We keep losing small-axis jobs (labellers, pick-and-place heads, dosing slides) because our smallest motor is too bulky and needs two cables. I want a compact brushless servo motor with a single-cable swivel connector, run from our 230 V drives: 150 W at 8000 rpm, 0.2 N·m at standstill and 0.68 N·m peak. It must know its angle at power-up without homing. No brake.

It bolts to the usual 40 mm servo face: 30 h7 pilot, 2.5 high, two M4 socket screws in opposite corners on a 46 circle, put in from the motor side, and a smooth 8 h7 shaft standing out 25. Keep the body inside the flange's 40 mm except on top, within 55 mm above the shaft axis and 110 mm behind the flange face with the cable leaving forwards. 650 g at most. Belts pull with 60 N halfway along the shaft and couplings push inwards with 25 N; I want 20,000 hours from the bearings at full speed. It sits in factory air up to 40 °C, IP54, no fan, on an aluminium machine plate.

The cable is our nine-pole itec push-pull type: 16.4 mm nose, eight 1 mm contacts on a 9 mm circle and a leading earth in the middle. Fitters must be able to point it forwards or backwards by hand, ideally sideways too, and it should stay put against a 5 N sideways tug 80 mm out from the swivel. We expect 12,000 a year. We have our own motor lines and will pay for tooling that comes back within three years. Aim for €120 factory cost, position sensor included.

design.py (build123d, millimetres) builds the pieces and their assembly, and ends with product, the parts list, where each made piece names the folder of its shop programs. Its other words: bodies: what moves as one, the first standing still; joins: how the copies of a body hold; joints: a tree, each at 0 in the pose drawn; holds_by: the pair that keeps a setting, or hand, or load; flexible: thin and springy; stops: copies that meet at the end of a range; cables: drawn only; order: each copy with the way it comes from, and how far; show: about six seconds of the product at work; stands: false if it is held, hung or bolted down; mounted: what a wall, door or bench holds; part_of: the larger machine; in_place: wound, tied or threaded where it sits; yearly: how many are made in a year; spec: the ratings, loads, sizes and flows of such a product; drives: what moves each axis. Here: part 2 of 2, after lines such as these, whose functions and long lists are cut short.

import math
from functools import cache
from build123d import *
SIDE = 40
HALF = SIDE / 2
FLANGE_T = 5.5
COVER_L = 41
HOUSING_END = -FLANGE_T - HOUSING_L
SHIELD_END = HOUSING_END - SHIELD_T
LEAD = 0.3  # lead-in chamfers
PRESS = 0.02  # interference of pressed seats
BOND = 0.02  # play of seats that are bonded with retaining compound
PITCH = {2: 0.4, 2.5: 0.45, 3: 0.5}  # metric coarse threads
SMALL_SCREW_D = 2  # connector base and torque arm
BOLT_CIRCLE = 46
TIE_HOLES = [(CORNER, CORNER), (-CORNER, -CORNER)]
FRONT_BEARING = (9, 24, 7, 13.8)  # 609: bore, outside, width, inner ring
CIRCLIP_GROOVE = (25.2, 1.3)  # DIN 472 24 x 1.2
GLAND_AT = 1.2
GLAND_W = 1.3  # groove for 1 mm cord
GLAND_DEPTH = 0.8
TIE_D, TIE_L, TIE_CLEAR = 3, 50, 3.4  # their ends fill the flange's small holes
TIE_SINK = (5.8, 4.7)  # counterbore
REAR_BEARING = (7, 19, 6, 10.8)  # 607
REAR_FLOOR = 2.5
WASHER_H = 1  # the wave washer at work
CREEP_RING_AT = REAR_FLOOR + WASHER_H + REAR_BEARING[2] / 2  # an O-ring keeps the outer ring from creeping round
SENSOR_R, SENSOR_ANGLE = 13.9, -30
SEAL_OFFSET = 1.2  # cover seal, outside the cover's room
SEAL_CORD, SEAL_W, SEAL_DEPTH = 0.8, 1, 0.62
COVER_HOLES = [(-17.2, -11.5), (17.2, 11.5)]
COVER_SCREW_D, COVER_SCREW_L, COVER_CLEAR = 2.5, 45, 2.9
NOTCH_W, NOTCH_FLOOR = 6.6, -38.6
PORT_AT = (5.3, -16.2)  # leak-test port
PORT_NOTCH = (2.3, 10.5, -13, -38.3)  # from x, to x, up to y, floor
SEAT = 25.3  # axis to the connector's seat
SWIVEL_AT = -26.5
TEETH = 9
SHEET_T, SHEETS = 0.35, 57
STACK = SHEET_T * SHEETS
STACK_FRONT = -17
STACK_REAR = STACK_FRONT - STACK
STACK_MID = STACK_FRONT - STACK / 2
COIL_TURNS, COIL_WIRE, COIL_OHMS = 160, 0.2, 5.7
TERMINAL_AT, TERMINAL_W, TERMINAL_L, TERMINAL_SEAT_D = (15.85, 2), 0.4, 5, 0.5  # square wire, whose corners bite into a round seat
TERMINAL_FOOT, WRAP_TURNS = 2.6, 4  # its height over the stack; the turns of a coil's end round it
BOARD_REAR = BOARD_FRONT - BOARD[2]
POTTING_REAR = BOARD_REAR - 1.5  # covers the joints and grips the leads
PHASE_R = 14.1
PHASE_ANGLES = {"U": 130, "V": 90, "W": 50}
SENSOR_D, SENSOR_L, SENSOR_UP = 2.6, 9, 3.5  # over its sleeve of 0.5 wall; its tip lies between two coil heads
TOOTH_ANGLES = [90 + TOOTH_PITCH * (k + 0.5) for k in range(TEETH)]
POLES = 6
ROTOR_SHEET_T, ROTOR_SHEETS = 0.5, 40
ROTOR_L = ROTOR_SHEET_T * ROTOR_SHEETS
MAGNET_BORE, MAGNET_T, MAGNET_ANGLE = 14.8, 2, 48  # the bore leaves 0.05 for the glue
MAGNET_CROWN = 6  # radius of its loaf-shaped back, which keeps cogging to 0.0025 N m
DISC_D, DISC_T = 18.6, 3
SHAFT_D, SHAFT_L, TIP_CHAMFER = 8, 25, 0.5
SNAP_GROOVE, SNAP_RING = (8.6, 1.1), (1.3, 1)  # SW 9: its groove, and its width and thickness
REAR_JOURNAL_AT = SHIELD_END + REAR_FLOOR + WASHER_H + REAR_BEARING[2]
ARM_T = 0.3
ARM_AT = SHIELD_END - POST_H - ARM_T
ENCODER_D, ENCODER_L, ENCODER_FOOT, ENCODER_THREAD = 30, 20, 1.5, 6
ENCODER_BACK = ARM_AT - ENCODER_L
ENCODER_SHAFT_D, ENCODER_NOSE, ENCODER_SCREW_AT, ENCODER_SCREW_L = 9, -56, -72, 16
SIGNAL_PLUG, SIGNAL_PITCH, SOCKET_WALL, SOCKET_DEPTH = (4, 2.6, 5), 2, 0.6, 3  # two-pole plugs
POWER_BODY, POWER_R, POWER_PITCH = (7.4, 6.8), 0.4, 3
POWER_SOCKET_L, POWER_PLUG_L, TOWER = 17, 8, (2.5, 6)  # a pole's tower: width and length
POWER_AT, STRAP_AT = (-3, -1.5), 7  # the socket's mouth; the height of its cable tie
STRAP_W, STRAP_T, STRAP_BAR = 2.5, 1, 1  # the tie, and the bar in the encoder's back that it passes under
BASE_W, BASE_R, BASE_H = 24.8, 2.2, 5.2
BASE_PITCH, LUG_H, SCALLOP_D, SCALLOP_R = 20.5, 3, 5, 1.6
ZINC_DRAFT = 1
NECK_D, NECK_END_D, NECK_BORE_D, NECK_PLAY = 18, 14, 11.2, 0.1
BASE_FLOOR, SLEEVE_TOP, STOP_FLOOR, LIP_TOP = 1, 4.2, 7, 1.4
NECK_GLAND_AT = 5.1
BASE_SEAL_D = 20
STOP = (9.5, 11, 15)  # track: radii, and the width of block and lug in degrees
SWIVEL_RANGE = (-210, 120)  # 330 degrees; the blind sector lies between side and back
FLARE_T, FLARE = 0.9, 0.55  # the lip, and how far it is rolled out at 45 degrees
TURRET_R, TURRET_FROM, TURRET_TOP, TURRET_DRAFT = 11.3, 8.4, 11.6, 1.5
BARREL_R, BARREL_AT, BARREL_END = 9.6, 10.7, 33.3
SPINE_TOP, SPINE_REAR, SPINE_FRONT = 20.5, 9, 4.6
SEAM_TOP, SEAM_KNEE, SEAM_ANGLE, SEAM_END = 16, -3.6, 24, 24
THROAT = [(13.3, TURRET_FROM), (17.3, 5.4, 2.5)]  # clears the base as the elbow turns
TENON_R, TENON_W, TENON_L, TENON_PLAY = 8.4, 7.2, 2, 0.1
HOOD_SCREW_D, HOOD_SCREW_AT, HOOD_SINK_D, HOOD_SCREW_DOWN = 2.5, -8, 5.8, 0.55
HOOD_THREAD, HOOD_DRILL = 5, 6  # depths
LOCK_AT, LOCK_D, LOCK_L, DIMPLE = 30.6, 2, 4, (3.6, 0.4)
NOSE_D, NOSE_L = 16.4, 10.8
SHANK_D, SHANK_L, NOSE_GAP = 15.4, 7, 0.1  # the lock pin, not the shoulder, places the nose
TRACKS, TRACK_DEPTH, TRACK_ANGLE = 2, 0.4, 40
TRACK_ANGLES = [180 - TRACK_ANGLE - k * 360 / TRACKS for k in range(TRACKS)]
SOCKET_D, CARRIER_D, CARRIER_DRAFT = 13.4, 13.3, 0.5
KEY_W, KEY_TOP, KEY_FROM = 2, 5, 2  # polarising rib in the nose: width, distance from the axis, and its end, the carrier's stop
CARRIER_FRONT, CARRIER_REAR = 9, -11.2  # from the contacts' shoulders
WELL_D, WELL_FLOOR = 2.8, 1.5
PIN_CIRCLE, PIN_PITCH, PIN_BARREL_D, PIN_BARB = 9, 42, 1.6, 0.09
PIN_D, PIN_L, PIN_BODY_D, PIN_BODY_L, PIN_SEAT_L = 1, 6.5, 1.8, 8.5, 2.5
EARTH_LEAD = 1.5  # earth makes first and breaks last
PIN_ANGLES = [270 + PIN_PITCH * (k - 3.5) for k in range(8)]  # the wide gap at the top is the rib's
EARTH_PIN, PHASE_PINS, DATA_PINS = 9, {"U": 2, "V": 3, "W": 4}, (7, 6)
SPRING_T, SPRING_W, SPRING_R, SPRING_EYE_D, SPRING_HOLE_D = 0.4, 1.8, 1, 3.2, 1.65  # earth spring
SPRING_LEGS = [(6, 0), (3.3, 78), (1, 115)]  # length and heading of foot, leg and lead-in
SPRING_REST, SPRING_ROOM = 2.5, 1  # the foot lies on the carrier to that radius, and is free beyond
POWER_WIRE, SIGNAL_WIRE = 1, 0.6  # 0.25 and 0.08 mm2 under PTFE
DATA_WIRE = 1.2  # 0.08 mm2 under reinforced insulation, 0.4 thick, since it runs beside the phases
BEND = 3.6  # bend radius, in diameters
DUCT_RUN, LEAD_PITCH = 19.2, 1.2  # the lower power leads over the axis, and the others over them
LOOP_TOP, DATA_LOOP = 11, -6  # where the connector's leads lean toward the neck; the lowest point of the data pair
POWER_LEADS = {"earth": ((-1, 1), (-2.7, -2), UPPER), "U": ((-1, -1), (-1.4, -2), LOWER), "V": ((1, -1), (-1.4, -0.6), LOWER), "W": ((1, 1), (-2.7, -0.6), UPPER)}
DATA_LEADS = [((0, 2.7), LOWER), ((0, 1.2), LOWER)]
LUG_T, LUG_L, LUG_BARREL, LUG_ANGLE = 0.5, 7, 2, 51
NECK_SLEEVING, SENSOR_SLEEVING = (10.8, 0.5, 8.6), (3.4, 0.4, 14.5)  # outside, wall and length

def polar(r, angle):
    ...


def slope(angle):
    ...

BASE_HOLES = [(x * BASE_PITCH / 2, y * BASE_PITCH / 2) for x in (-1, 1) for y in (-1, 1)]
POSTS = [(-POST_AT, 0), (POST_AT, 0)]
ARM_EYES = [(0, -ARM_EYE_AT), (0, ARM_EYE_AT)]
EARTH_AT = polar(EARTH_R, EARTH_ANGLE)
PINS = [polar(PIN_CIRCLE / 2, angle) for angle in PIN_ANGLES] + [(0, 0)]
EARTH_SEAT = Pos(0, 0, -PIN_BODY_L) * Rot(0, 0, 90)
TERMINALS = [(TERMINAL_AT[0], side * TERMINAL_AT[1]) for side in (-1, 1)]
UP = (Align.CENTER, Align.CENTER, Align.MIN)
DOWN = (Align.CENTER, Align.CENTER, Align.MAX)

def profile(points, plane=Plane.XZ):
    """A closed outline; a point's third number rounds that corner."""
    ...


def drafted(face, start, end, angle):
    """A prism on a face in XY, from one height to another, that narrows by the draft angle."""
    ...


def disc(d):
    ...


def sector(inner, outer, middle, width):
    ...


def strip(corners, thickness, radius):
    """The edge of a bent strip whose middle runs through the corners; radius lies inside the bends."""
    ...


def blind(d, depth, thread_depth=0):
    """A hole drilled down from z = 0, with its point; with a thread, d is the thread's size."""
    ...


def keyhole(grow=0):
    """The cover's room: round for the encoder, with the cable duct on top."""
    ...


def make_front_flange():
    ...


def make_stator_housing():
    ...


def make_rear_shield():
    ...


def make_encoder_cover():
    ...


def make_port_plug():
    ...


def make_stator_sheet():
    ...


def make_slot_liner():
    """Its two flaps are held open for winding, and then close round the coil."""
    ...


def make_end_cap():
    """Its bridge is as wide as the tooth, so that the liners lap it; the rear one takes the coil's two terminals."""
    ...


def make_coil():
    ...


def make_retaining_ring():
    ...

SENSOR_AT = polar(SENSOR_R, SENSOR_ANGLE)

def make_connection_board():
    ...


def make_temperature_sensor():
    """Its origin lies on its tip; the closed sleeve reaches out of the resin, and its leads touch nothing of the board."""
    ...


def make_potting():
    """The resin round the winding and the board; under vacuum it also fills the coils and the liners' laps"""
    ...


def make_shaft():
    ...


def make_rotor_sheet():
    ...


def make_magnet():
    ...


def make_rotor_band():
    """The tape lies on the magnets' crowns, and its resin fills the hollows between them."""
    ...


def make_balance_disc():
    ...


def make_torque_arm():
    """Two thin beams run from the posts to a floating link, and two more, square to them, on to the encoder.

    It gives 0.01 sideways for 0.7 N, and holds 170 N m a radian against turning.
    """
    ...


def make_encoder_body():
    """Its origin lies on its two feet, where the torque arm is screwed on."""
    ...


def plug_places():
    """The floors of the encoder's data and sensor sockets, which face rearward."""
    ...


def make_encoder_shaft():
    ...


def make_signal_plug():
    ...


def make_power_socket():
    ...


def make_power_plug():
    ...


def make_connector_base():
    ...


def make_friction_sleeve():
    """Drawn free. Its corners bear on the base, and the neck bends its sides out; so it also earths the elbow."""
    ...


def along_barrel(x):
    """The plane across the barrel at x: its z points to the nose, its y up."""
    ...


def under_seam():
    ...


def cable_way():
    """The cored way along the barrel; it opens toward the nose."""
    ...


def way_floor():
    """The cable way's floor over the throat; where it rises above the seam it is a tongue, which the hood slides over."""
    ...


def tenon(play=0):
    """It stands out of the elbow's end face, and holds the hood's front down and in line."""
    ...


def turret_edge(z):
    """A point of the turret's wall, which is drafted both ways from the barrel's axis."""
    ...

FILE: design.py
@cache
def connector_skin():
    """Elbow and hood as one body: a barrel with a spine, rounded off behind the swivel."""
    with BuildPart() as skin:
        with BuildSketch(along_barrel(-TURRET_R - 1)):
            Circle(BARREL_R)
        extrude(amount=BARREL_END + TURRET_R + 1)
        with BuildPart(mode=Mode.ADD) as spine:
            plan = [(-TURRET_R - 1, -SPINE_REAR / 2), (BARREL_END + 1, -SPINE_FRONT / 2), (BARREL_END + 1, SPINE_FRONT / 2), (-TURRET_R - 1, SPINE_REAR / 2)]
            add(drafted(profile(plan, Plane.XY), SPINE_TOP - 2, SPINE_TOP, 10))
            fillet(spine.edges().group_by(Axis.Z)[-1].sort_by(SortBy.LENGTH)[-2:], 0.6)
        with BuildPart(mode=Mode.INTERSECT):
            revolve(profile([(0, 0), turret_edge(0), turret_edge(BARREL_AT), (*turret_edge(SPINE_TOP + 0.1), 0.7), (0, SPINE_TOP + 0.1)]), Axis.Z)
            Box(BARREL_END, BASE_W, SPINE_TOP + 1, align=(Align.MIN, Align.CENTER, Align.MIN))
        revolve(profile([(0, 0), (THROAT[1][0] + 0.15, 0), THROAT[1], THROAT[0], (0, TURRET_FROM)]), Axis.Z, mode=Mode.SUBTRACT)
    return skin.part


def neck_section(end):
    """Half section of the elbow's neck, with the given points for its lower end."""
    large, small, floor = (NECK_D - NECK_PLAY) / 2, NECK_END_D / 2, NECK_D / 2 - GLAND_DEPTH
    step, lip, core = SLEEVE_TOP + 0.1, small - FLARE_T, NECK_BORE_D / 2 - 0.6
    return profile([(core, TURRET_FROM), (core, LIP_TOP + 1), (lip - 0.05, LIP_TOP), *end, (small, step), (large - 0.2, step), (large, step + 0.2),
                    (large, NECK_GLAND_AT), (floor, NECK_GLAND_AT), (floor, NECK_GLAND_AT + GLAND_W), (large, NECK_GLAND_AT + GLAND_W),
                    (large, STOP_FLOOR + 0.1), (STOP[0] - 0.2, STOP_FLOOR + 0.1), (STOP[0] - 0.15, TURRET_FROM)])


def flared_end():
    outer, bend = NECK_END_D / 2, FLARE_T * math.cos(math.radians(45))
    return [(outer - FLARE_T, FLARE - FLARE_T * slope(22.5)), (outer + FLARE - bend, -bend), (outer + FLARE, 0), (outer, FLARE)]


def elbow_body(end):
    """The elbow without its screw hole."""
    with BuildPart() as piece:
        add(connector_skin())
        revolve(profile([(0, TURRET_FROM), turret_edge(TURRET_FROM), turret_edge(BARREL_AT), (*turret_edge(TURRET_TOP), 0.8), (0, TURRET_TOP)]), Axis.Z)
        add(under_seam(), mode=Mode.INTERSECT)
        add(cable_way(), mode=Mode.SUBTRACT)
        with BuildPart(mode=Mode.ADD):
            add(way_floor())
            add(connector_skin(), mode=Mode.INTERSECT)
        add(tenon())
        revolve(neck_section(end), Axis.Z)
        with BuildSketch(Plane.XY.offset(STOP_FLOOR + 0.1)):
            add(sector(STOP[0] - 0.5, STOP[1] - 0.1, 180, STOP[2]))  # stop lug
        extrude(amount=TURRET_FROM - STOP_FLOOR - 0.1)
        add(drafted(disc(NECK_BORE_D), LIP_TOP, BARREL_AT, ZINC_DRAFT), mode=Mode.SUBTRACT)
    return piece.part


def elbow(end):
    with BuildPart() as piece:
        add(elbow_body(end))
        add(blind(HOOD_SCREW_D, HOOD_DRILL, HOOD_THREAD).moved(Pos(HOOD_SCREW_AT, 0, SEAM_TOP)), mode=Mode.SUBTRACT)
    return piece.part


@cache
def make_connector_elbow():
    return elbow(flared_end())


@cache
def hood_body():
    """The hood without its seat and holes."""
    with BuildPart() as hood:
        add(connector_skin())
        add([under_seam(), tenon(TENON_PLAY), cable_way()], mode=Mode.SUBTRACT)
    return hood.part


@cache
def make_connector_hood():
    seat = SHANK_D / 2
    with BuildPart() as hood:
        add(hood_body())
        with BuildPart(along_barrel(BARREL_END), mode=Mode.SUBTRACT):
            Cylinder(seat, SHANK_L + LEAD, align=DOWN)
            Cone(seat, seat + LEAD, LEAD, align=DOWN)
        with Locations((HOOD_SCREW_AT, 0, SPINE_TOP)):
            CounterSinkHole(COVER_CLEAR / 2, HOOD_SINK_D / 2, SPINE_TOP - SEAM_TOP, 90)
        with Locations((LOCK_AT, 0, SPINE_TOP)):
            CounterBoreHole((LOCK_D - PRESS) / 2, DIMPLE[0] / 2, DIMPLE[1], LOCK_L)
    return hood.part


def track():
    """One locking track of the nose, seen from outside: open at the mouth, past a ramp, and back behind its barb."""
    wide, barb = (NOSE_D / 2 - TRACK_DEPTH) * math.sin(math.radians(TRACK_ANGLE)), 4.1
    with BuildSketch() as flat:
        with BuildLine():
            Polyline((0, barb), (-wide, barb - 0.7), (-wide, 0.5), (wide - 2.4, 0.5))
            RadiusArc((wide - 2.4, 0.5), (wide, 2.9), -2.4)
            Polyline((wide, 2.9), (wide, NOSE_L), (0.8 - wide, NOSE_L))
            RadiusArc((0.8 - wide, NOSE_L), (0, barb), -16)
        make_face()
    return flat.face()


def track_floors():
    floor = Cylinder(NOSE_D / 2 - TRACK_DEPTH, 2 * NOSE_D, mode=Mode.PRIVATE).faces().filter_by(GeomType.CYLINDER)[0].rotate(Axis.Z, 180)
    first = (floor & Solid.extrude(Plane.YZ * track(), (NOSE_D, 0, 0))).faces()[0]
    return [first.rotate(Axis.Z, angle) for angle in TRACK_ANGLES]


def key(play=0):
    """The polarising rib: it reaches to the mouth, so the plug meets it before any contact."""
    half, top, end = KEY_W / 2 + play, KEY_TOP - play, NOSE_L - LEAD
    plan = profile([(-half, top, LEAD), (half, top, LEAD), (half, NOSE_D / 2 - 0.7), (-half, NOSE_D / 2 - 0.7)], Plane.XY)
    return drafted(plan, KEY_FROM, end, -CARRIER_DRAFT if play else ZINC_DRAFT)


@cache
def make_connector_nose():
    shank, outer, bore, lean = SHANK_D / 2 - BOND, NOSE_D / 2, SOCKET_D / 2, (NOSE_L - KEY_FROM) * slope(ZINC_DRAFT)
    with BuildPart() as nose:
        revolve(profile([(bore + LEAD, -SHANK_L), (shank - LEAD, -SHANK_L), (shank, LEAD - SHANK_L), (shank, NOSE_GAP), (outer, NOSE_GAP), (outer, NOSE_L - 0.2),
                         (outer - 0.2, NOSE_L), (bore + lean, NOSE_L), (bore, KEY_FROM), (bore, LEAD - SHANK_L)]), Axis.Z)
        add(key())
        for floor in track_floors():
            add(Solid.thicken(floor, 2 * TRACK_DEPTH), mode=Mode.SUBTRACT)
        with Locations(Pos(0, 0, LOCK_AT - BARREL_END) * Rot(-90, 0, 0)):
            Cylinder((LOCK_D - PRESS) / 2, NOSE_D, align=UP, mode=Mode.SUBTRACT)
    return nose.part


def key_groove():
    """The groove for the earth spring's leg and for the lock pin, which keeps the carrier in."""
    half, end = LOCK_D / 2 + 0.05, LOCK_AT - BARREL_END + LOCK_D / 2 + 0.05
    groove = [(-half - 0.1, CARRIER_REAR), (half + 0.1, CARRIER_REAR), (half, end), (-half, end)]
    return Solid.extrude(profile(groove, Plane.XZ.offset(-CARRIER_D / 2 - 1)), (0, -2.4, 0))


def spring_slot():
    """From the rear face, for the earth spring's eye and foot."""
    rest = SPRING_T - PIN_BODY_L
    with BuildPart() as slot:
        add(drafted(disc(SPRING_EYE_D + 0.3), CARRIER_REAR, rest, CARRIER_DRAFT))
        half = SPRING_W / 2 + 0.1
        for start, floor in ((0, rest), (SPRING_REST, rest + SPRING_ROOM)):
            add(drafted(profile([(-half, start), (half, start), (half, SOCKET_D / 2), (-half, SOCKET_D / 2)], Plane.XY), CARRIER_REAR, floor, CARRIER_DRAFT))
    return slot.part


@cache
def make_contact_carrier():
    """Its origin lies at the contacts' shoulders."""
    outer, lean, seat = CARRIER_D / 2, slope(CARRIER_DRAFT), PIN_BODY_D / 2
    with BuildPart() as carrier:
        revolve(profile([(0, CARRIER_REAR), (outer + CARRIER_REAR * lean, CARRIER_REAR), (outer, 0), (outer - CARRIER_FRONT * lean, CARRIER_FRONT), (0, CARRIER_FRONT)]), Axis.Z)
        with BuildPart(mode=Mode.PRIVATE) as chamber:  # tapered, but for the short seat that grips the contact
            revolve(profile([(0, CARRIER_REAR), (seat + 0.13, CARRIER_REAR), (seat + 0.05, -PIN_SEAT_L - LEAD), (seat, -PIN_SEAT_L), (seat, 0),
                             (PIN_D / 2 + 0.03, 0), (PIN_D / 2 + 0.05, WELL_FLOOR), (WELL_D / 2 - (CARRIER_FRONT - WELL_FLOOR) * lean, WELL_FLOOR),
                             (WELL_D / 2, CARRIER_FRONT), (0, CARRIER_FRONT)]), Axis.Z)
        with Locations(*PINS):
            add(chamber.part, mode=Mode.SUBTRACT)
        add([key(0.04), key_groove(), spring_slot()], mode=Mode.SUBTRACT)
    return carrier.part


def spring_path():
    corners = [Vector(0, SPRING_T / 2)]
    for length, heading in SPRING_LEGS:
        corners.append(corners[-1] + Vector(polar(length, heading)))
    return corners


@cache
def make_earth_spring():
    """Bonds the connector's shell to the earth contact; drawn free, 0.2 into the nose's bore, on which it presses with 5 N."""
    with BuildPart() as spring:
        extrude(Plane.XZ * strip(spring_path(), SPRING_T, SPRING_R), SPRING_W / 2, both=True)
        Cylinder(SPRING_EYE_D / 2, SPRING_T, align=UP)
        Hole(SPRING_HOLE_D / 2)
    return spring.part


# ---------------------------------------------------------------- standard parts


def make_contact_pin(length=PIN_L):
    barrel, body, seat = PIN_BARREL_D / 2, PIN_BODY_D / 2, PIN_BODY_L - PIN_SEAT_L
    barbs = [point for z in (seat + 0.4, seat + 1.4) for point in ((barrel, z), (body + PIN_BARB / 2, z), (body + PIN_BARB / 2, z + 0.3), (barrel, z + 0.8))]
    with BuildPart() as pin:
        revolve(profile([(0, 4), (0.55, 4), (0.55, 0), (barrel, 0), *barbs, (barrel, PIN_BODY_L), (PIN_D / 2, PIN_BODY_L),
                         (PIN_D / 2, PIN_BODY_L + length - 0.4), (0.2, PIN_BODY_L + length), (0, PIN_BODY_L + length)]), Axis.Z)
    return pin.part


def make_terminal_pin():
    with BuildPart() as pin:
        Box(TERMINAL_W, TERMINAL_W, TERMINAL_L, align=UP)
        chamfer(pin.edges().filter_by(Plane.XY), 0.1)
    return pin.part


def races(bearing):
    """Radius of the ball circle, and of a ball."""
    bore, outside = bearing[:2]
    return (bore + outside) / 4 - 0.3, 0.13 * (outside - bore)


def make_bearing_inner(bearing):
    (bore, _, width, ring), (pitch, ball) = bearing, races(bearing)
    with BuildPart() as part:
        revolve(profile([(bore / 2, 0, 0.3), (ring / 2, 0), (ring / 2, width), (bore / 2, width, 0.3)]), Axis.Z)
        with Locations((0, 0, width / 2)):
            Torus(pitch, ball + 0.02, mode=Mode.SUBTRACT)
    return part.part


def make_bearing_outer(bearing):
    """The outer ring with its seals and balls."""
    (_, outside, width, ring), (pitch, ball) = bearing, races(bearing)
    lip, land, r = ring / 2 + 0.1, pitch + 0.7 * ball, outside / 2
    side = [(land, 0.7), (lip, 0.7), (lip, 0.3), (land + 0.3, 0.3), (land + 0.3, 0), (r, 0, 0.3)]
    with BuildPart() as part:
        revolve(profile([*side, *[(p[0], width - p[1], *p[2:]) for p in side[::-1]]]), Axis.Z)
        with Locations((0, 0, width / 2)):
            with PolarLocations(pitch, 7):
                Sphere(ball)
    return part.part


def make_circlip():
    """DIN 472 24 x 1.2."""
    outer, thick, lug, wide, hole, gap = CIRCLIP_GROOVE[0] / 2, 1.2, 4.4, 2.6, 2, 5.2
    reach, across = outer - lug + hole, gap / 2 + hole
    turn = math.asin(across / reach)
    with BuildPart() as ring:
        with BuildSketch() as flat:
            Circle(outer + wide)
            with Locations((0, -0.2 * wide)):
                Circle(outer - 0.8 * wide, mode=Mode.SUBTRACT)
            with Locations(Rot(0, 0, math.degrees(turn)) * Pos(-gap / 4, -outer)):
                Rectangle(2 * hole + gap / 2, 2 * lug)
            mirror(about=Plane.YZ)
            Circle(outer, mode=Mode.INTERSECT)
            Rectangle(gap, 2 * outer, align=(Align.CENTER, Align.MAX), mode=Mode.SUBTRACT)
            fillet(flat.vertices(), 0.2 * wide)
            with Locations(*[(side * across, -reach * math.cos(turn)) for side in (-1, 1)]):
                Circle(hole / 2, mode=Mode.SUBTRACT)
        extrude(amount=thick)
    return ring.part


def make_snap_ring():
    with BuildPart() as ring:
        Cylinder(SNAP_GROOVE[0] / 2 + SNAP_RING[0], SNAP_RING[1], align=UP)
        Hole(SNAP_GROOVE[0] / 2)
        Box(2, SHAFT_D, 2, align=(Align.CENTER, Align.MAX, Align.CENTER), mode=Mode.SUBTRACT)
    return ring.part


def make_wave_washer():
    """Three waves, at its working height; free it is 1.5 high. Its 35 N stay above the rated thrust."""
    thick = 0.3
    wave = (WASHER_H - thick) / 2
    rims = [Edge.make_spline([(*polar(d / 2, a), wave + wave * math.cos(math.radians(3 * a))) for a in range(0, 360, 10)], periodic=True) for d in (15.3, 18.6)]
    with BuildPart() as washer:
        extrude(Face.make_surface_from_curves(*rims), amount=thick, dir=(0, 0, 1))
    return washer.part


def make_o_ring(bore, cord=1):
    with BuildPart() as ring:
        Torus((bore + cord) / 2, cord / 2)
    return ring.part


def make_cover_seal():
    """An O-ring, laid in the rear shield's groove."""
    path = keyhole(SEAL_OFFSET).outer_wire()
    with BuildPart() as ring:
        with BuildSketch(Plane(path @ 0, z_dir=path % 0)):
            Circle(SEAL_CORD / 2)
        sweep(path=path)
    return ring.part


def six_lobes(across):
    with BuildSketch() as flat:
        Circle(across / 2)
        with PolarLocations(0.54 * across, 6):
            Circle(0.18 * across, mode=Mode.SUBTRACT)
    return flat.face()


def shank(d, length, top=0):
    return [(0, -length), (0.38 * d, -length), (d / 2, 0.12 * d - length), (d / 2, top)]


def make_pan_screw(d, length, head=None):
    """ISO 14583, or with another head: diameter and height."""
    across, high = head or {2: (4, 1.6), 2.5: (5, 2.1)}[d]
    with BuildPart() as screw:
        revolve(profile([*shank(d, length), (across / 2, 0), (across / 2, high, 0.55 * high), (0, high)]), Axis.Z)
        extrude(six_lobes(0.9 * d).moved(Pos(0, 0, high / 2)), high, mode=Mode.SUBTRACT)
    return screw.part


def make_countersunk_screw(d=HOOD_SCREW_D, length=8, head=4.7):
    """ISO 14581."""
    with BuildPart() as screw:
        revolve(profile([*shank(d, length, (d - head) / 2), (head / 2, 0), (0, 0)]), Axis.Z)
        extrude(six_lobes(0.9 * d), -0.8, mode=Mode.SUBTRACT)
    return screw.part


def make_cap_screw(length, d=TIE_D):
    """ISO 4762."""
    with BuildPart() as screw:
        revolve(profile([*shank(d, length), (2.75, 0), (2.75, d - LEAD), (2.5, d), (0, d)]), Axis.Z)
        with BuildSketch(Plane.XY.offset(d)):
            RegularPolygon(1.25, 6, major_radius=False)
        extrude(amount=-0.55 * d, mode=Mode.SUBTRACT)
    return screw.part


def make_lock_pin():
    """ISO 2338."""
    with BuildPart() as pin:
        Cylinder(LOCK_D / 2, LOCK_L, align=UP)
        chamfer(pin.edges().filter_by(GeomType.CIRCLE), 0.2)
    return pin.part


def make_sleeving(outer, wall, length):
    with BuildPart() as tube:
        Cylinder(outer / 2, length, align=UP)
        Hole(outer / 2 - wall)
    return tube.part


def make_cable_tie():
    """2.5 x 100, drawn tight round the power socket and the encoder's bar, and cut off."""
    wide, deep, head = POWER_BODY[0], POWER_BODY[1] + STRAP_BAR, (3.6, 5, 4.7)
    with BuildPart() as tie:
        with BuildSketch():
            RectangleRounded(wide + 2 * STRAP_T, deep + 2 * STRAP_T, POWER_R + STRAP_T)
            RectangleRounded(wide, deep, POWER_R, mode=Mode.SUBTRACT)
        extrude(amount=STRAP_W / 2, both=True)
        with Locations((-(wide + head[0]) / 2 - 0.1, 0)):
            Box(*head)
        fillet(tie.faces().sort_by(Axis.X)[0].edges(), 0.5)
    return tie.part


def make_earth_lug():
    with BuildPart() as lug:
        with BuildSketch():
            Circle(2.5)
            Rectangle(LUG_L - 2, LUG_BARREL - 0.4, align=(Align.MIN, Align.CENTER))
            Circle(1.35, mode=Mode.SUBTRACT)
        extrude(amount=LUG_T)
        with Locations(Pos(LUG_L, 0, LUG_BARREL / 2) * Rot(0, 90, 0)):
            Cylinder(LUG_BARREL / 2, 3.5, align=DOWN)
            Cylinder(0.55, 3.5, align=DOWN, mode=Mode.SUBTRACT)
    return lug.part


# ---------------------------------------------------------------- places

MOTOR = Plane((0, 0, HALF), (0, 1, 0), (1, 0, 0)).location
SWIVEL_X, SWIVEL_Z = SHIELD_END + SWIVEL_AT, HALF + SEAT
SWIVEL = Pos(SWIVEL_X, 0, SWIVEL_Z)
NOSE = SWIVEL * along_barrel(BARREL_END).location
REARWARD = Rot(0, 180, 0)
POWER = MOTOR * Pos(*POWER_AT, ENCODER_BACK - POWER_BODY[1] / 2) * Rot(-90, 0, 0)


def at(z, xy=(0, 0), turn=0):
    """A place on the motor's axis, or beside it, at station z."""
    return MOTOR * Pos(*xy, z) * Rot(0, 0, turn)


if __name__ == "__main__":
    sheet, rotor_sheet, pin, terminal = make_stator_sheet(), make_rotor_sheet(), make_contact_pin(), make_terminal_pin()
    short_screw, base_screw = make_pan_screw(SMALL_SCREW_D, 5), make_pan_screw(SMALL_SCREW_D, 8)
    cover_screw = make_pan_screw(COVER_SCREW_D, COVER_SCREW_L, (4.5, 1.85))
    tie_screw, housing_seal = make_cap_screw(TIE_L), make_o_ring(34)
    gland, flip = GLAND_AT + GLAND_W / 2, Rot(180, 0, 0)
    assembly = Compound(children=[
        at(0) * make_front_flange(),  # Front flange-1
        at(HOUSING_END) * make_stator_housing(),  # Stator housing-1
        at(SHIELD_END) * make_rear_shield(),  # Rear shield-1
        at(SHIELD_END) * make_encoder_cover(),  # Encoder cover-1
        *[at(z) * housing_seal for z in (-FLANGE_T - gland, HOUSING_END + gland)],  # Housing seal
        at(SHIELD_END + SEAL_DEPTH / 2) * make_cover_seal(),  # Cover seal-1
        *[at(SHIELD_END + TIE_SINK[1], p) * REARWARD * tie_screw for p in TIE_HOLES],  # Tie screw
        *[at(SHIELD_END + NOTCH_FLOOR, p) * REARWARD * cover_screw for p in COVER_HOLES],  # Cover screw
        at(SHIELD_END + PORT_NOTCH[3], PORT_AT) * REARWARD * make_port_plug(),  # Port plug-1
        *[at(STACK_REAR + k * SHEET_T, turn=a) * sheet for a in TOOTH_ANGLES for k in range(SHEETS)],  # Stator sheet
        *[at(STACK_MID, turn=a) * side * make_slot_liner() for a in TOOTH_ANGLES for side in (Pos(), flip)],  # Slot liner
        *[at(STACK_MID, turn=a) * side * Pos(0, 0, STACK / 2) * make_end_cap() for a in TOOTH_ANGLES for side in (Pos(), flip)],  # End cap
        *[at(STACK_REAR - TERMINAL_FOOT, turn=a) * Pos(*p) * flip * terminal for a in TOOTH_ANGLES for p in TERMINALS],  # Terminal pin
        *[at(STACK_MID, turn=a) * make_coil() for a in TOOTH_ANGLES],  # Coil
        *[at(STACK_MID, turn=TOOTH_ANGLES[0]) * side * Pos(0, 0, STACK / 2) * make_retaining_ring() for side in (Pos(), flip)],  # Retaining ring
        at(BOARD_REAR) * make_connection_board(),  # Connection board-1
        at(STACK_REAR - SENSOR_UP, SENSOR_AT) * make_temperature_sensor(),  # Temperature sensor-1
        at(STACK_MID) * make_potting(),  # Potting-1
        at(0) * make_shaft(),  # Shaft-1
        *[at(STACK_FRONT - (k + 1) * ROTOR_SHEET_T) * rotor_sheet for k in range(ROTOR_SHEETS)],  # Rotor sheet
        *[at(STACK_FRONT - ROTOR_L, turn=k * 360 / POLES) * make_magnet() for k in range(POLES)],  # Magnet
        at(STACK_FRONT - ROTOR_L) * make_rotor_band(),  # Rotor band-1
        *[at(z) * make_balance_disc() for z in (STACK_FRONT, STACK_FRONT - ROTOR_L - DISC_T)],  # Balance disc
        at(-FRONT_BEARING[2]) * make_bearing_inner(FRONT_BEARING),  # Front bearing inner-1
        at(-FRONT_BEARING[2]) * make_bearing_outer(FRONT_BEARING),  # Front bearing outer-1
        at(-FRONT_BEARING[2]) * REARWARD * make_circlip(),  # Circlip-1
        at(0) * make_snap_ring(),  # Snap ring-1
        at(REAR_JOURNAL_AT - REAR_BEARING[2]) * make_bearing_inner(REAR_BEARING),  # Rear bearing inner-1
        at(REAR_JOURNAL_AT - REAR_BEARING[2]) * make_bearing_outer(REAR_BEARING),  # Rear bearing outer-1
        at(SHIELD_END + REAR_FLOOR) * make_wave_washer(),  # Wave washer-1
        at(SHIELD_END + CREEP_RING_AT) * make_o_ring(REAR_BEARING[1]),  # Bearing O-ring-1
        at(SHIELD_END, EARTH_AT, LUG_ANGLE) * flip * make_earth_lug(),  # Earth lug-1

        at(SHIELD_END - LUG_T, EARTH_AT) * REARWARD * make_pan_screw(COVER_SCREW_D, 6),  # Earth screw-1
        at(ARM_AT) * make_torque_arm(),  # Torque arm-1
        *[at(ARM_AT + ARM_T, p) * short_screw for p in ARM_EYES] + [at(ARM_AT, p) * REARWARD * short_screw for p in POSTS],  # Arm screw
        at(ARM_AT) * make_encoder_body(),  # Encoder body-1
        at(0) * make_encoder_shaft(),  # Encoder shaft-1
        at(ENCODER_SCREW_AT) * REARWARD * make_cap_screw(ENCODER_SCREW_L),  # Encoder screw-1
        *[MOTOR * place * make_signal_plug() for place in plug_places()],  # Signal plug
        at(POTTING_REAR - SENSOR_SLEEVING[2], SENSOR_AT) * make_sleeving(*SENSOR_SLEEVING),  # Sensor sleeve-1
        POWER * make_power_socket(),  # Power socket-1
        POWER * make_power_plug(),  # Power plug-1
        POWER * Pos(0, -STRAP_BAR / 2, STRAP_AT - POWER_AT[1]) * make_cable_tie(),  # Cable tie-1
        SWIVEL * make_connector_base(),  # Connector base-1
        SWIVEL * Pos(0, 0, GLAND_DEPTH / 2) * make_o_ring(BASE_SEAL_D),  # Base seal-1
        *[SWIVEL * Pos(*p, LUG_H) * base_screw for p in BASE_HOLES],  # Base screw
        SWIVEL * Pos(0, 0, BASE_FLOOR) * make_friction_sleeve(),  # Friction sleeve-1
        SWIVEL * make_connector_elbow(),  # Connector elbow-1
        SWIVEL * Pos(0, 0, NECK_GLAND_AT + GLAND_W / 2) * make_o_ring(NECK_D - 2),  # Neck seal-1
        SWIVEL * Pos(0, 0, LIP_TOP + 0.5) * make_sleeving(*NECK_SLEEVING),  # Neck sleeve-1
        SWIVEL * make_connector_hood(),  # Connector hood-1
        SWIVEL * Pos(HOOD_SCREW_AT, 0, SPINE_TOP - HOOD_SCREW_DOWN) * make_countersunk_screw(),  # Hood screw-1
        NOSE * make_connector_nose(),  # Connector nose-1
        NOSE * make_contact_carrier(),  # Contact carrier-1
        *[NOSE * Pos(*p, -PIN_BODY_L) * pin for p in PINS[:-1]],  # Contact pin
        NOSE * EARTH_SEAT * make_contact_pin(PIN_L + EARTH_LEAD),  # Earth contact-1
        NOSE * EARTH_SEAT * make_earth_spring(),  # Earth spring-1
        SWIVEL * Pos(LOCK_AT, 0, SPINE_TOP - DIMPLE[1] - LOCK_L) * make_lock_pin(),  # Lock pin-1
    ])


# ---------------------------------------------------------------- wiring


def on_axis(z, xy):
    return Vector(z, xy[0], HALF + xy[1])


def wire(d, colour, corners):
    """A lead along corners (body, point), each rounded to over three diameters."""
    points, through = [Vector(p) for _, p in corners], []
    ways = [(b - a).normalized() for a, b in zip(points, points[1:])]
    through.append((corners[0][0], points[0], ways[0]))
    for (body, _), point, before, after in zip(corners[1:], points[1:], ways, ways[1:]):
        reach = BEND * d * slope(before.get_angle(after) / 2)
        through += [(body, point - before * reach, before)] + [(body, point + after * reach, after)] * (reach > 0.01)
    through.append((corners[-1][0], points[-1], ways[-1]))
    return {"d": d, "finish": f"{colour} plastic", "through": [[body, [round(v, 2) for v in p], [round(v, 3) for v in way]] for body, p, way in through]}


def to_pin(d, colour, loop, neck, layer, number):
    """From the corners of its loop behind the encoder up through the neck, and along the barrel to a contact."""
    (ahead, across), (high, fan), (pin_y, pin_z) = neck, layer, PINS[number - 1]
    rear, crimp = BARREL_END + CARRIER_REAR, BARREL_END - PIN_BODY_L
    barrel = [(ahead, across, high), (rear - fan, across, high), (rear - 1.8, pin_y, BARREL_AT + pin_z), (crimp, pin_y, BARREL_AT + pin_z)]
    seat = Vector(SWIVEL_X, 0, SWIVEL_Z)
    return wire(d, colour, [("frame", p) for p in (*loop, seat + (ahead, across, -1.5))] + [("connector", seat + p) for p in barrel])


def pole(name):
    """A pole of the power socket: beside the axis, its station, and how far its lead swings wide of the other row's."""
    side, row = POWER_LEADS[name][0]
    return POWER_AT[0] + side * POWER_PITCH / 2, ENCODER_BACK + (row * POWER_PITCH - POWER_BODY[1]) / 2, row * LEAD_PITCH / 2


def motor_lead(name, colour, start):
    """From its first corners along the duct, and down into the power socket."""
    x, z, wide = pole(name)
    run = DUCT_RUN + LEAD_PITCH / 2 - wide
    way = [on_axis(ENCODER_BACK + 8, (x, run)), on_axis(z, (x, run)), on_axis(z, (x, POWER_AT[1] + POWER_SOCKET_L))]
    return wire(POWER_WIRE, colour, [("frame", p) for p in start + way])


def phase_lead(phase, colour):
    pad = polar(PHASE_R, PHASE_ANGLES[phase])
    start = [on_axis(BOARD_REAR, pad), on_axis(POTTING_REAR - 1.5, pad), on_axis(SHIELD_END + 3.6, (pad[0] / 2, 13.4)),
             on_axis(SHIELD_END - 2.5, (pad[0] / 4, DUCT_RUN + LEAD_PITCH / 2 - pole(phase)[2]))]
    return motor_lead(phase, colour, start)


def earth_lead():
    level, out = SHIELD_END - LUG_BARREL / 2, lambda r: Vector(EARTH_AT) + Vector(polar(r, LUG_ANGLE))
    bend = out(LUG_L + 2.5)
    return motor_lead("earth", "green yellow", [on_axis(level, tuple(out(LUG_L))), on_axis(level, tuple(bend)), on_axis(level, (bend.X, DUCT_RUN))])


def power_lead(name, colour, number):
    """The connector's lead: down out of the power plug, and up again behind it."""
    (x, z, wide), foot, radius = pole(name), POWER_AT[1] - POWER_PLUG_L, BEND * POWER_WIRE + 0.05
    outer = wide + LEAD_PITCH / 2
    low, back = foot - radius - outer, ENCODER_BACK - (POWER_BODY[1] + POWER_PITCH) / 2 - 2 * radius - outer
    loop = [on_axis(station, (x, y)) for station, y in ((z, foot), (z, low), (back, low), (back, LOOP_TOP))]
    return to_pin(POWER_WIRE, colour, loop, *POWER_LEADS[name][1:], number)


def plug_pole(plug, side):
    return (plug_places()[plug] * Pos(side * SIGNAL_PITCH / 2, 0, SIGNAL_PLUG[2])).position


def data_lead(colour, k):
    start, radius, wide = plug_pole(0, 2 * k - 1), BEND * DATA_WIRE + 0.05, k * (DATA_WIRE + 0.2)
    back, low, rise = start.Z - radius, DATA_LOOP - wide, plug_pole(0, -1).X - 2 * radius - wide
    loop = [on_axis(start.Z, tuple(start)), on_axis(back, tuple(start)), *[on_axis(back, p) for p in ((start.X, low), (rise, low), (rise, LOOP_TOP))]]
    return to_pin(DATA_WIRE, colour, loop, *DATA_LEADS[k], DATA_PINS[k])


def sensor_lead(side):
    """Through the shield, along the encoder's groove, and round a loop into its plug."""
    run, end = tuple(Vector(SENSOR_R, side * SIGNAL_WIRE * 0.6).rotate(Axis.Z, SENSOR_ANGLE)), plug_pole(1, side)
    back = end.Z - BEND * SIGNAL_WIRE - 0.1
    corners = [(STACK_REAR - SENSOR_UP - SENSOR_L, run), (back, run), (back, tuple(end)), (end.Z, tuple(end))]
    return wire(SIGNAL_WIRE, "grey", [("frame", on_axis(z, xy)) for z, xy in corners])


# ---------------------------------------------------------------- product

FRONT, REAR, ABOVE, BELOW = (1, 0, 0), (-1, 0, 0), (0, 0, 1), (0, 0, -1)
PAINT = "#38393d paint"
LOCKED = " with locking patch"
ENCODER = "optical single-turn absolute encoder 30 x 20, 18 bit, one-cable digital interface with temperature input, 7 to 12 V 0.15 A, taper shaft"


def copies(name, count, first=1):
    return [f"{name}-{k}" for k in range(first, first + count)]


ROTOR_STACK = copies("Rotor sheet", ROTOR_SHEETS)
CONTACTS, EARTH_CONTACT = copies("Contact pin", len(PIN_ANGLES)), "Earth contact-1"
PHASE_COLOURS = {"U": "brown", "V": "black", "W": "grey"}


def tooth_sheets(tooth):
    return copies("Stator sheet", SHEETS, tooth * SHEETS + 1)


def put(names, way=None, travel=30):
    step = {"put": [names] if isinstance(names, str) else names}
    return {**step, "from": [round(v, 4) for v in way], "travel": travel} if way else step


def outward(angle):
    return (0, *polar(1, angle))


def made(folder, material, finish, **more):
    return {"folder": folder, "material": material, "finish": finish, **more}


def torx(standard, d, length, finish, top=0, lock=LOCKED):
    return {"bought": f"hexalobular screw {standard} M{d}x{length}{lock}", "material": "steel", "finish": finish,
            "threads": [{"male": True, "d": d, "pitch": PITCH[d], "from": [0, 0, top], "to": [0, 0, -length]}]}


def bearing_ring(number, bearing, grams):
    return {"bought": "deep groove ball bearing {}, {} x {} x {}, polyurea grease".format(number, *bearing[:3]), "material": "bearing steel 100Cr6", "finish": "bright steel", "grams": grams}


def sleeving(size):
    return {"bought": "silicone cable sleeve {} x {}, {} long".format(*size), "material": "silicone", "finish": "#b5533c rubber"}


def tapped(d, start, end):
    return {"male": False, "d": d, "pitch": PITCH[d], "from": list(start), "to": list(end)}


def tooth_steps(k):
    sheets, angle = tooth_sheets(k), TOOTH_ANGLES[k]
    return {"group": f"tooth {k + 1}", "steps": [
        put(sheets[0]), *[put(s, FRONT, 3) for s in sheets[1:]],
        put(f"Slot liner-{2 * k + 1}", outward(angle + 90), 10), put(f"Slot liner-{2 * k + 2}", outward(angle - 90), 10),
        put(f"End cap-{2 * k + 1}", FRONT, 10), put(f"End cap-{2 * k + 2}", REAR, 10),
        put(copies("Terminal pin", 2, 2 * k + 1), REAR, 6), {"put": [f"Coil-{k + 1}"], "in_place": "wound"}]}


def tooth_joins(k):
    sheets, coil = tooth_sheets(k), f"Coil-{k + 1}"
    return [*[[a, b, "glue"] for a, b in zip(sheets, sheets[1:])],  # bonding varnish
            # each peg runs through four sheets; the coil and the resin lock it
            [f"End cap-{2 * k + 1}", sheets[-1], "press"], [f"End cap-{2 * k + 2}", sheets[0], "press"],
            ["Retaining ring-1", sheets[-1], "press"], ["Retaining ring-2", sheets[0], "press"],
            *[join for pin in copies("Terminal pin", 2, 2 * k + 1)
              for join in ([pin, f"End cap-{2 * k + 2}", "press"], [coil, pin, "solder"], [pin, "Connection board-1", "solder"])],
            [coil, "Potting-1", "glue"],
            # the housing is shrunk on over retaining compound, which bonds every sheet's back
            [sheets[SHEETS // 2], "Stator housing-1", "glue"],
            *[[liner, "Potting-1", "glue"] for liner in copies("Slot liner", 2, 2 * k + 1)]]


product = {
    "name": "Servo motor, 40 mm flange, 150 W",
    "yearly": 12000,
    "part_of": "machine axis",
    "stands": False,
    "mounted": ["Front flange-1"],
    "pieces": {
        "Front flange": made("front_flange", "aluminium A380", PAINT, inside="aluminium"),  # its face and pilot stay bare too
        "Stator housing": made("stator_housing", "aluminium 6063-T6", PAINT),
        "Rear shield": made("rear_shield", "aluminium A380", PAINT),
        "Encoder cover": made("encoder_cover", "aluminium A380", PAINT),
        "Port plug": made("port_plug", "silicone", "#c8202c rubber"),
        "Stator sheet": made("stator_sheet", "electrical steel M270-35A", "grey steel"),
        "Slot liner": made("slot_liner", "PPSU", "#efe6cf plastic", set=True),
        "End cap": made("end_cap", "PA6-GF30 V0", "#e8e2d0 plastic"),
        "Retaining ring": made("retaining_ring", "PA6-GF30 V0", "#e8e2d0 plastic"),
        "Connection board": made("connection_board", "FR4", "green"),
        "Shaft": made("shaft", "steel C45", "bright steel"),
        "Rotor sheet": made("rotor_sheet", "electrical steel M400-50A", "grey steel"),
        "Balance disc": made("balance_disc", "brass C360", "brass"),
        "Torque arm": made("torque_arm", "stainless spring steel 301", "stainless steel", flexible=True),
        "Connector base": made("connector_base", "zinc", PAINT),
        "Friction sleeve": made("friction_sleeve", "stainless spring steel 301", "stainless steel", flexible=True),
        "Connector elbow": made("connector_elbow", "zinc", PAINT, set=True),
        "Connector hood": made("connector_hood", "zinc", PAINT),
        "Connector nose": made("connector_nose", "zinc", "#d8cba4 nickel"),
        "Contact carrier": made("contact_carrier", "PBT-GF30 V0", "orange plastic"),
        "Earth spring": made("earth_spring", "phosphor bronze", "tinned", flexible=True),
        # only the wire is bought: the maker winds it on each tooth
        "Coil": {"bought": f"motor winding, enamelled copper wire {COIL_WIRE} mm class F, {COIL_TURNS} turns, {COIL_OHMS} ohm", "material": "copper", "finish": "copper", "grams": 2.9},
        "Terminal pin": {"bought": f"press-in terminal pin, square wire {TERMINAL_W} x {TERMINAL_L}, tinned", "material": "phosphor bronze", "finish": "tinned", "grams": 0.007},
        "Potting": {"bought": "epoxy potting resin, class F", "material": "epoxy resin", "finish": "clear amber", "grams": 9},
        "Temperature sensor": {"bought": "winding temperature sensor KTY84 in a double closed sleeve, reinforced insulation 4 kV, with leads", "material": "polyimide", "finish": "black plastic", "grams": 0.1},
        # north and south out in turn
        "Magnet": {"bought": f"NdFeB loaf magnet N42SH, 18.8 x 14.8 x 20, {MAGNET_ANGLE} deg, crown R{MAGNET_CROWN}, magnetised in parallel", "material": "NdFeB", "finish": "nickel", "grams": 1.95},
        "Rotor band": {"bought": "glass banding tape, resin impregnated", "material": "glass fibre", "finish": "#c9b26b plastic", "grams": 0.9},
        "Front bearing inner": bearing_ring("609-2RZ/C3", FRONT_BEARING, 4.3),
        "Front bearing outer": bearing_ring("609-2RZ/C3", FRONT_BEARING, 10),
        "Rear bearing inner": bearing_ring("607-2Z/C3", REAR_BEARING, 2.2),
        "Rear bearing outer": bearing_ring("607-2Z/C3", REAR_BEARING, 5.4),
        "Circlip": {"bought": "bore circlip DIN 472 24 x 1.2, groove 25.2 x 1.3", "material": "spring steel", "finish": "blackened steel", "grams": 1.5, "flexible": True},
        "Snap ring": {"bought": "shaft snap ring SW 9 x 1, groove 8.6 x 1.1", "material": "spring steel", "finish": "blackened steel", "grams": 0.3, "flexible": True},
        "Wave washer": {"bought": "wave spring washer for 19 mm bearings, 18.6 x 15.3 x 0.3, 35 N", "material": "spring steel", "finish": "bright steel", "grams": 0.21, "flexible": True},
        "Encoder body": {"bought": ENCODER, "material": "aluminium", "finish": "black plastic", "grams": 40, "threads": [tapped(SMALL_SCREW_D, (*p, 0), (*p, -ENCODER_THREAD)) for p in ARM_EYES]},
        "Encoder shaft": {"bought": ENCODER, "material": "stainless steel", "finish": "stainless steel", "grams": 7},
        "Signal plug": {"bought": "keyed two-pole crimp plug, 2 mm pitch, 1 A", "material": "PA6", "finish": "white plastic", "grams": 0.1},
        "Power socket": {"bought": "keyed four-pole wire-to-wire crimp housing with pins, 3 mm pitch, 600 V 5 A", "material": "PA6", "finish": "black plastic", "grams": 1.1},
        "Power plug": {"bought": "keyed four-pole crimp plug with latch, 3 mm pitch, 600 V 5 A", "material": "PA6", "finish": "black plastic", "grams": 0.9},
        "Contact pin": {"bought": "crimp pin contact 1 mm, barbed seat, gold plated, 630 V 7 A", "material": "brass", "finish": "gold", "grams": 0.15},
        "Earth contact": {"bought": "crimp pin contact 1 mm, leading, barbed seat, gold plated, 630 V 7 A", "material": "brass", "finish": "gold", "grams": 0.16},
        "Earth lug": {"bought": "crimp ring terminal M2.5, serrated, 0.25 mm2", "material": "copper, tinned", "finish": "tinned", "grams": 0.15},
        "Neck sleeve": sleeving(NECK_SLEEVING),
        "Sensor sleeve": sleeving(SENSOR_SLEEVING),
        "Cable tie": {"bought": "cable tie 2.5 x 100, nylon, heat stabilised, 80 N", "material": "PA6", "finish": "white plastic", "grams": 0.12},
        "Housing seal": {"bought": "ORING 34x1"},
        "Cover seal": {"bought": "O-ring 40 x 0.8 NBR", "material": "rubber NBR", "finish": "black rubber", "grams": 0.1},
        "Bearing O-ring": {"bought": f"O-ring {REAR_BEARING[1]} x 1 FKM", "material": "rubber FKM", "finish": "black rubber", "grams": 0.09},
        "Base seal": {"bought": f"ORING {BASE_SEAL_D}x1"},
        "Neck seal": {"bought": f"ORING {NECK_D - 2}x1"},
        "Tie screw": {"bought": f"ISO4762 M{TIE_D}x{TIE_L}{LOCKED}", "finish": "zinc steel"},
        "Encoder screw": {"bought": f"ISO4762 M3x{ENCODER_SCREW_L}{LOCKED}"},
        "Cover screw": torx("long series, head as ISO 14580,", COVER_SCREW_D, COVER_SCREW_L, PAINT),
        "Base screw": torx("ISO 14583", SMALL_SCREW_D, 8, PAINT),
        "Hood screw": torx("ISO 14581", HOOD_SCREW_D, 8, PAINT, -1.1),
        "Arm screw": torx("ISO 14583", SMALL_SCREW_D, 5, "zinc steel"),
        "Earth screw": torx("ISO 14583", COVER_SCREW_D, 6, "zinc steel", lock=""),  # the lug's teeth lock it
        "Lock pin": {"bought": f"ISO2338 {LOCK_D}x{LOCK_L}", "finish": PAINT},
    },
    "bodies": {
        "frame": ["Front flange-1"],
        "rotor": ["Shaft-1", *ROTOR_STACK, *copies("Magnet", POLES), "Rotor band-1", *copies("Balance disc", 2), "Front bearing inner-1", "Rear bearing inner-1",
                  "Snap ring-1", "Encoder shaft-1", "Encoder screw-1"],
        "connector": ["Connector elbow-1", "Neck seal-1", "Neck sleeve-1", "Connector hood-1", "Hood screw-1", "Connector nose-1", "Contact carrier-1",
                      *CONTACTS, EARTH_CONTACT, "Earth spring-1", "Lock pin-1"],
    },
    "joins": [
        *[join for k in range(TEETH) for join in tooth_joins(k)],
        *[["Potting-1", part, "glue"] for part in ("Stator housing-1", "Connection board-1", "Temperature sensor-1", *copies("Retaining ring", 2))],
        *[[a, b, "glue"] for a, b in zip(ROTOR_STACK, ROTOR_STACK[1:])],  # bonding varnish
        *[[part, "Shaft-1", "press"] for part in (*ROTOR_STACK, *copies("Balance disc", 2), "Front bearing inner-1", "Rear bearing inner-1")],
        # the magnets are glued to all sheets of the core, and driven by its ribs
        *[[magnet, other, "glue"] for magnet in copies("Magnet", POLES) for other in ("Rotor band-1", ROTOR_STACK[0], ROTOR_STACK[-1], *copies("Balance disc", 2))],
        ["Front bearing outer-1", "Front flange-1", "glue"],  # against its shoulder, with retaining compound for 175 C; the circlip backs it
        ["Port plug-1", "Encoder cover-1", "press"],
        *[[plug, "Encoder body-1", "press"] for plug in copies("Signal plug", 2)],  # they latch in their sockets
        ["Cable tie-1", "Power socket-1", "tie"], ["Cable tie-1", "Encoder body-1", "tie"], ["Power plug-1", "Power socket-1", "snap"],
        ["Sensor sleeve-1", "Temperature sensor-1", "press"], ["Neck sleeve-1", "Connector elbow-1", "glue"],
        ["Friction sleeve-1", "Connector base-1", "press"],
        # a sealant that stays soft closes the seam's edge; screw and tenon hold it, and the screw draws two bare faces together
        ["Connector hood-1", "Connector elbow-1", "glue"],
        # adhesive holds and seals the nose all round; the plain pin is driven through it while it is wet, and earths the hood to the nose
        ["Connector nose-1", "Connector hood-1", "glue"], ["Contact carrier-1", "Connector nose-1", "glue"],
        ["Lock pin-1", "Connector hood-1", "press"], ["Lock pin-1", "Connector nose-1", "press"],
        *[[pin, "Contact carrier-1", "press"] for pin in (*CONTACTS, EARTH_CONTACT)],
        ["Earth spring-1", EARTH_CONTACT, "solder"],
    ],
    "joints": [
        {"name": "shaft", "type": "hinge", "on": "frame", "moves": "rotor", "at": [0, 0, HALF], "axis": [1, 0, 0]},
        {"name": "swivel", "type": "hinge", "on": "frame", "moves": "connector", "at": [SWIVEL_X, 0, SWIVEL_Z + NECK_GLAND_AT], "axis": [0, 0, 1],
         "range": list(SWIVEL_RANGE), "holds_by": ["Friction sleeve-1", "Connector elbow-1"]},
    ],
    "stops": [{"joint": "swivel", "at": end, "between": ["Connector elbow-1", "Connector base-1"]} for end in SWIVEL_RANGE],
    # 20 V per 1000 rpm, 34 ohm and 21 mH between phases: 0.2 N m at 0.76 A standing, 0.18 N m at 8000 rpm (150 W), 0.68 N m at 2.3 A.
    "drives": [{"joint": "shaft", "by": ["Coil-1", "Magnet-1"], "rated": 0.18, "peak": 0.68, "speed": 8000 * 6, "brake": False}],
    # Supply: the drive in its own cabinet, 230 V AC in, 325 V link; it has the fuses and the safe stop, limits the current and trips on heat.
    # Phases U, V, W, 0.76 A and 2.3 A peak: pins 2, 3, 4 -> brown, black, grey leads -> power plug and socket -> connection board -> three coils each, in star.
    # Earth: the leading centre contact -> green-yellow lead -> power plug and socket -> lug on the rear shield -> bare joints and screws of the body.
    # The connector's shell is earthed twice: contact -> earth spring -> nose, and cover -> base screws -> base -> friction sleeve -> elbow -> hood screw -> hood.
    # Encoder supply and data on one pair, 7 to 12 V, 0.15 A: pins 7 and 6 -> blue and white leads -> the encoder's data plug.
    # Temperature sensor, 2 mA from the encoder: grey pair -> the encoder's sensor plug. Pins 1 and 8 are for a brake, and pin 5 is spare.
    # The connector's leads twist in the sleeved neck as it turns. Their loops straighten as the cover is drawn back, until both plugs lie open.
    "cables": [
        earth_lead(), *[phase_lead(phase, colour) for phase, colour in PHASE_COLOURS.items()],
        power_lead("earth", "green yellow", EARTH_PIN), *[power_lead(phase, colour, PHASE_PINS[phase]) for phase, colour in PHASE_COLOURS.items()],
        data_lead("blue", 0), data_lead("white", 1), sensor_lead(-1), sensor_lead(1),
    ],
    "order": [
        put("Stator housing-1"),
        {"group": "stator", "steps": [
            *[step for k in range(TEETH) for step in (tooth_steps(k), put(f"@tooth {k + 1}", FRONT if k else None, 35))],
            put("Retaining ring-1", FRONT, 10), put("Retaining ring-2", REAR, 10), put("Connection board-1", REAR, 10), put("Temperature sensor-1", REAR, 10)]},
        put("@stator", REAR, 45),  # on a mandrel that is keyed to a slot and to the tie holes, with the housing at 150 C
        {"put": ["Potting-1"], "in_place": "poured"}, put("Sensor sleeve-1", REAR, 8),
        {"group": "rotor", "steps": [
            put("Shaft-1"), put("Balance disc-1", REAR, 50),
            # stacked in a nest that clocks the sheets by their ribs, baked, and pressed on as one
            {"group": "rotor core", "steps": [put(ROTOR_STACK[0]), *[put(s, REAR, 3) for s in ROTOR_STACK[1:]]]}, put("@rotor core", REAR, 50),
            *[put(f"Magnet-{k + 1}", outward(k * 360 / POLES), 8) for k in range(POLES)], put("Balance disc-2", REAR, 30),
            {"put": ["Rotor band-1"], "in_place": "wound"},
            put(["Rear bearing inner-1", "Rear bearing outer-1"], REAR, 20),
            {"group": "flange", "steps": [
                put("Front flange-1"), put(["Front bearing inner-1", "Front bearing outer-1"], REAR, 15), put("Circlip-1", REAR, 10), put("Housing seal-1", REAR, 10)]},
            put("@flange", FRONT, 40), put("Snap ring-1", FRONT, 30)]},
        put("@rotor", FRONT, 65),
        {"group": "shield", "steps": [
            put("Rear shield-1"), put("Housing seal-2", FRONT, 10), put("Wave washer-1", FRONT, 12), put("Bearing O-ring-1", FRONT, 8),
            put("Cover seal-1", REAR, 8), put("Earth lug-1", REAR, 8), put("Earth screw-1", REAR, 12)]},
        put("@shield", REAR, 25),  # the crimped phase leads and the sensor's plug pass through its slots
        put(copies("Tie screw", 2), REAR, 60),
        {"group": "encoder", "steps": [
            put(["Encoder body-1", "Encoder shaft-1"]), put("Torque arm-1", FRONT, 10), put(copies("Arm screw", 2), FRONT, 10)]},
        put("@encoder", REAR, 15),
        put("Encoder screw-1", REAR, 35), put(copies("Arm screw", 2, 3), REAR, 35),
        put("Signal plug-2", REAR, 8), put("Power socket-1", REAR, 10), {"put": ["Cable tie-1"], "in_place": "tied"},
        # Connector and cover are built and tested on the bench, with their own leads; the two plugs are clipped on these last
        {"group": "cover", "steps": [
            put("Encoder cover-1"),
            {"group": "connector", "steps": [
                put("Connector base-1"), put("Friction sleeve-1", ABOVE, 10),
                {"group": "elbow", "steps": [put("Connector elbow-1"), put("Neck seal-1", BELOW, 10), put("Neck sleeve-1", BELOW, 14)]},
                put("@elbow", ABOVE, 15),  # its neck is flared now, while the base is loose
                {"group": "hood", "steps": [
                    put("Connector hood-1"),
                    {"group": "nose", "steps": [
                        put("Contact carrier-1"), put(CONTACTS, REAR, 20),
                        {"group": "earth contact", "steps": [put(EARTH_CONTACT), put("Earth spring-1", REAR, 8)]},
                        put("@earth contact", REAR, 22), put("Connector nose-1", FRONT, 22)]},
                    put("@nose", FRONT, 14), put("Lock pin-1", ABOVE, 8)]},
                put("@hood", FRONT, 40), put("Hood screw-1", ABOVE, 12), put("Base seal-1", BELOW, 5)]},
            put("@connector", ABOVE, 10), put(copies("Base screw", 4), ABOVE, 20)]},  # the barrel is swivelled away from each pair
        put("Power plug-1", BELOW, 8), put("Signal plug-1", REAR, 8),  # with the cover held behind the encoder
        put("@cover", REAR, 45), put(copies("Cover screw", 2), REAR, 50), put("Port plug-1", REAR, 8),
    ],
    "show": [
        {"move": {"swivel": -180}, "seconds": 1.5},
        {"move": {"shaft": 1080}, "seconds": 2},
        {"move": {"shaft": 810}, "seconds": 0.7},
        {"move": {"shaft": 0}, "seconds": 1},
        {"move": {"swivel": 0}, "seconds": 1.2},
    ],
    "spec": {
        "size": [SHAFT_L - SHIELD_END + COVER_L, SIDE, SWIVEL_Z + SPINE_TOP], "volts": 230, "watts": 150, "ip": 54,
        "grams": 560,
        "mates": [["Front flange-1", f"PCD {BOLT_CIRCLE}"]],
        "loads": [{"on": "Shaft-1", "newtons": 60, "way": [0, 0, -1], "at": [SHAFT_L / 2, 0, HALF]},
                  {"on": "Shaft-1", "newtons": 25, "way": [-1, 0, 0], "at": [SHAFT_L, 0, HALF]},
                  {"joint": "shaft", "newton_metres": 0.68}],
    },
}
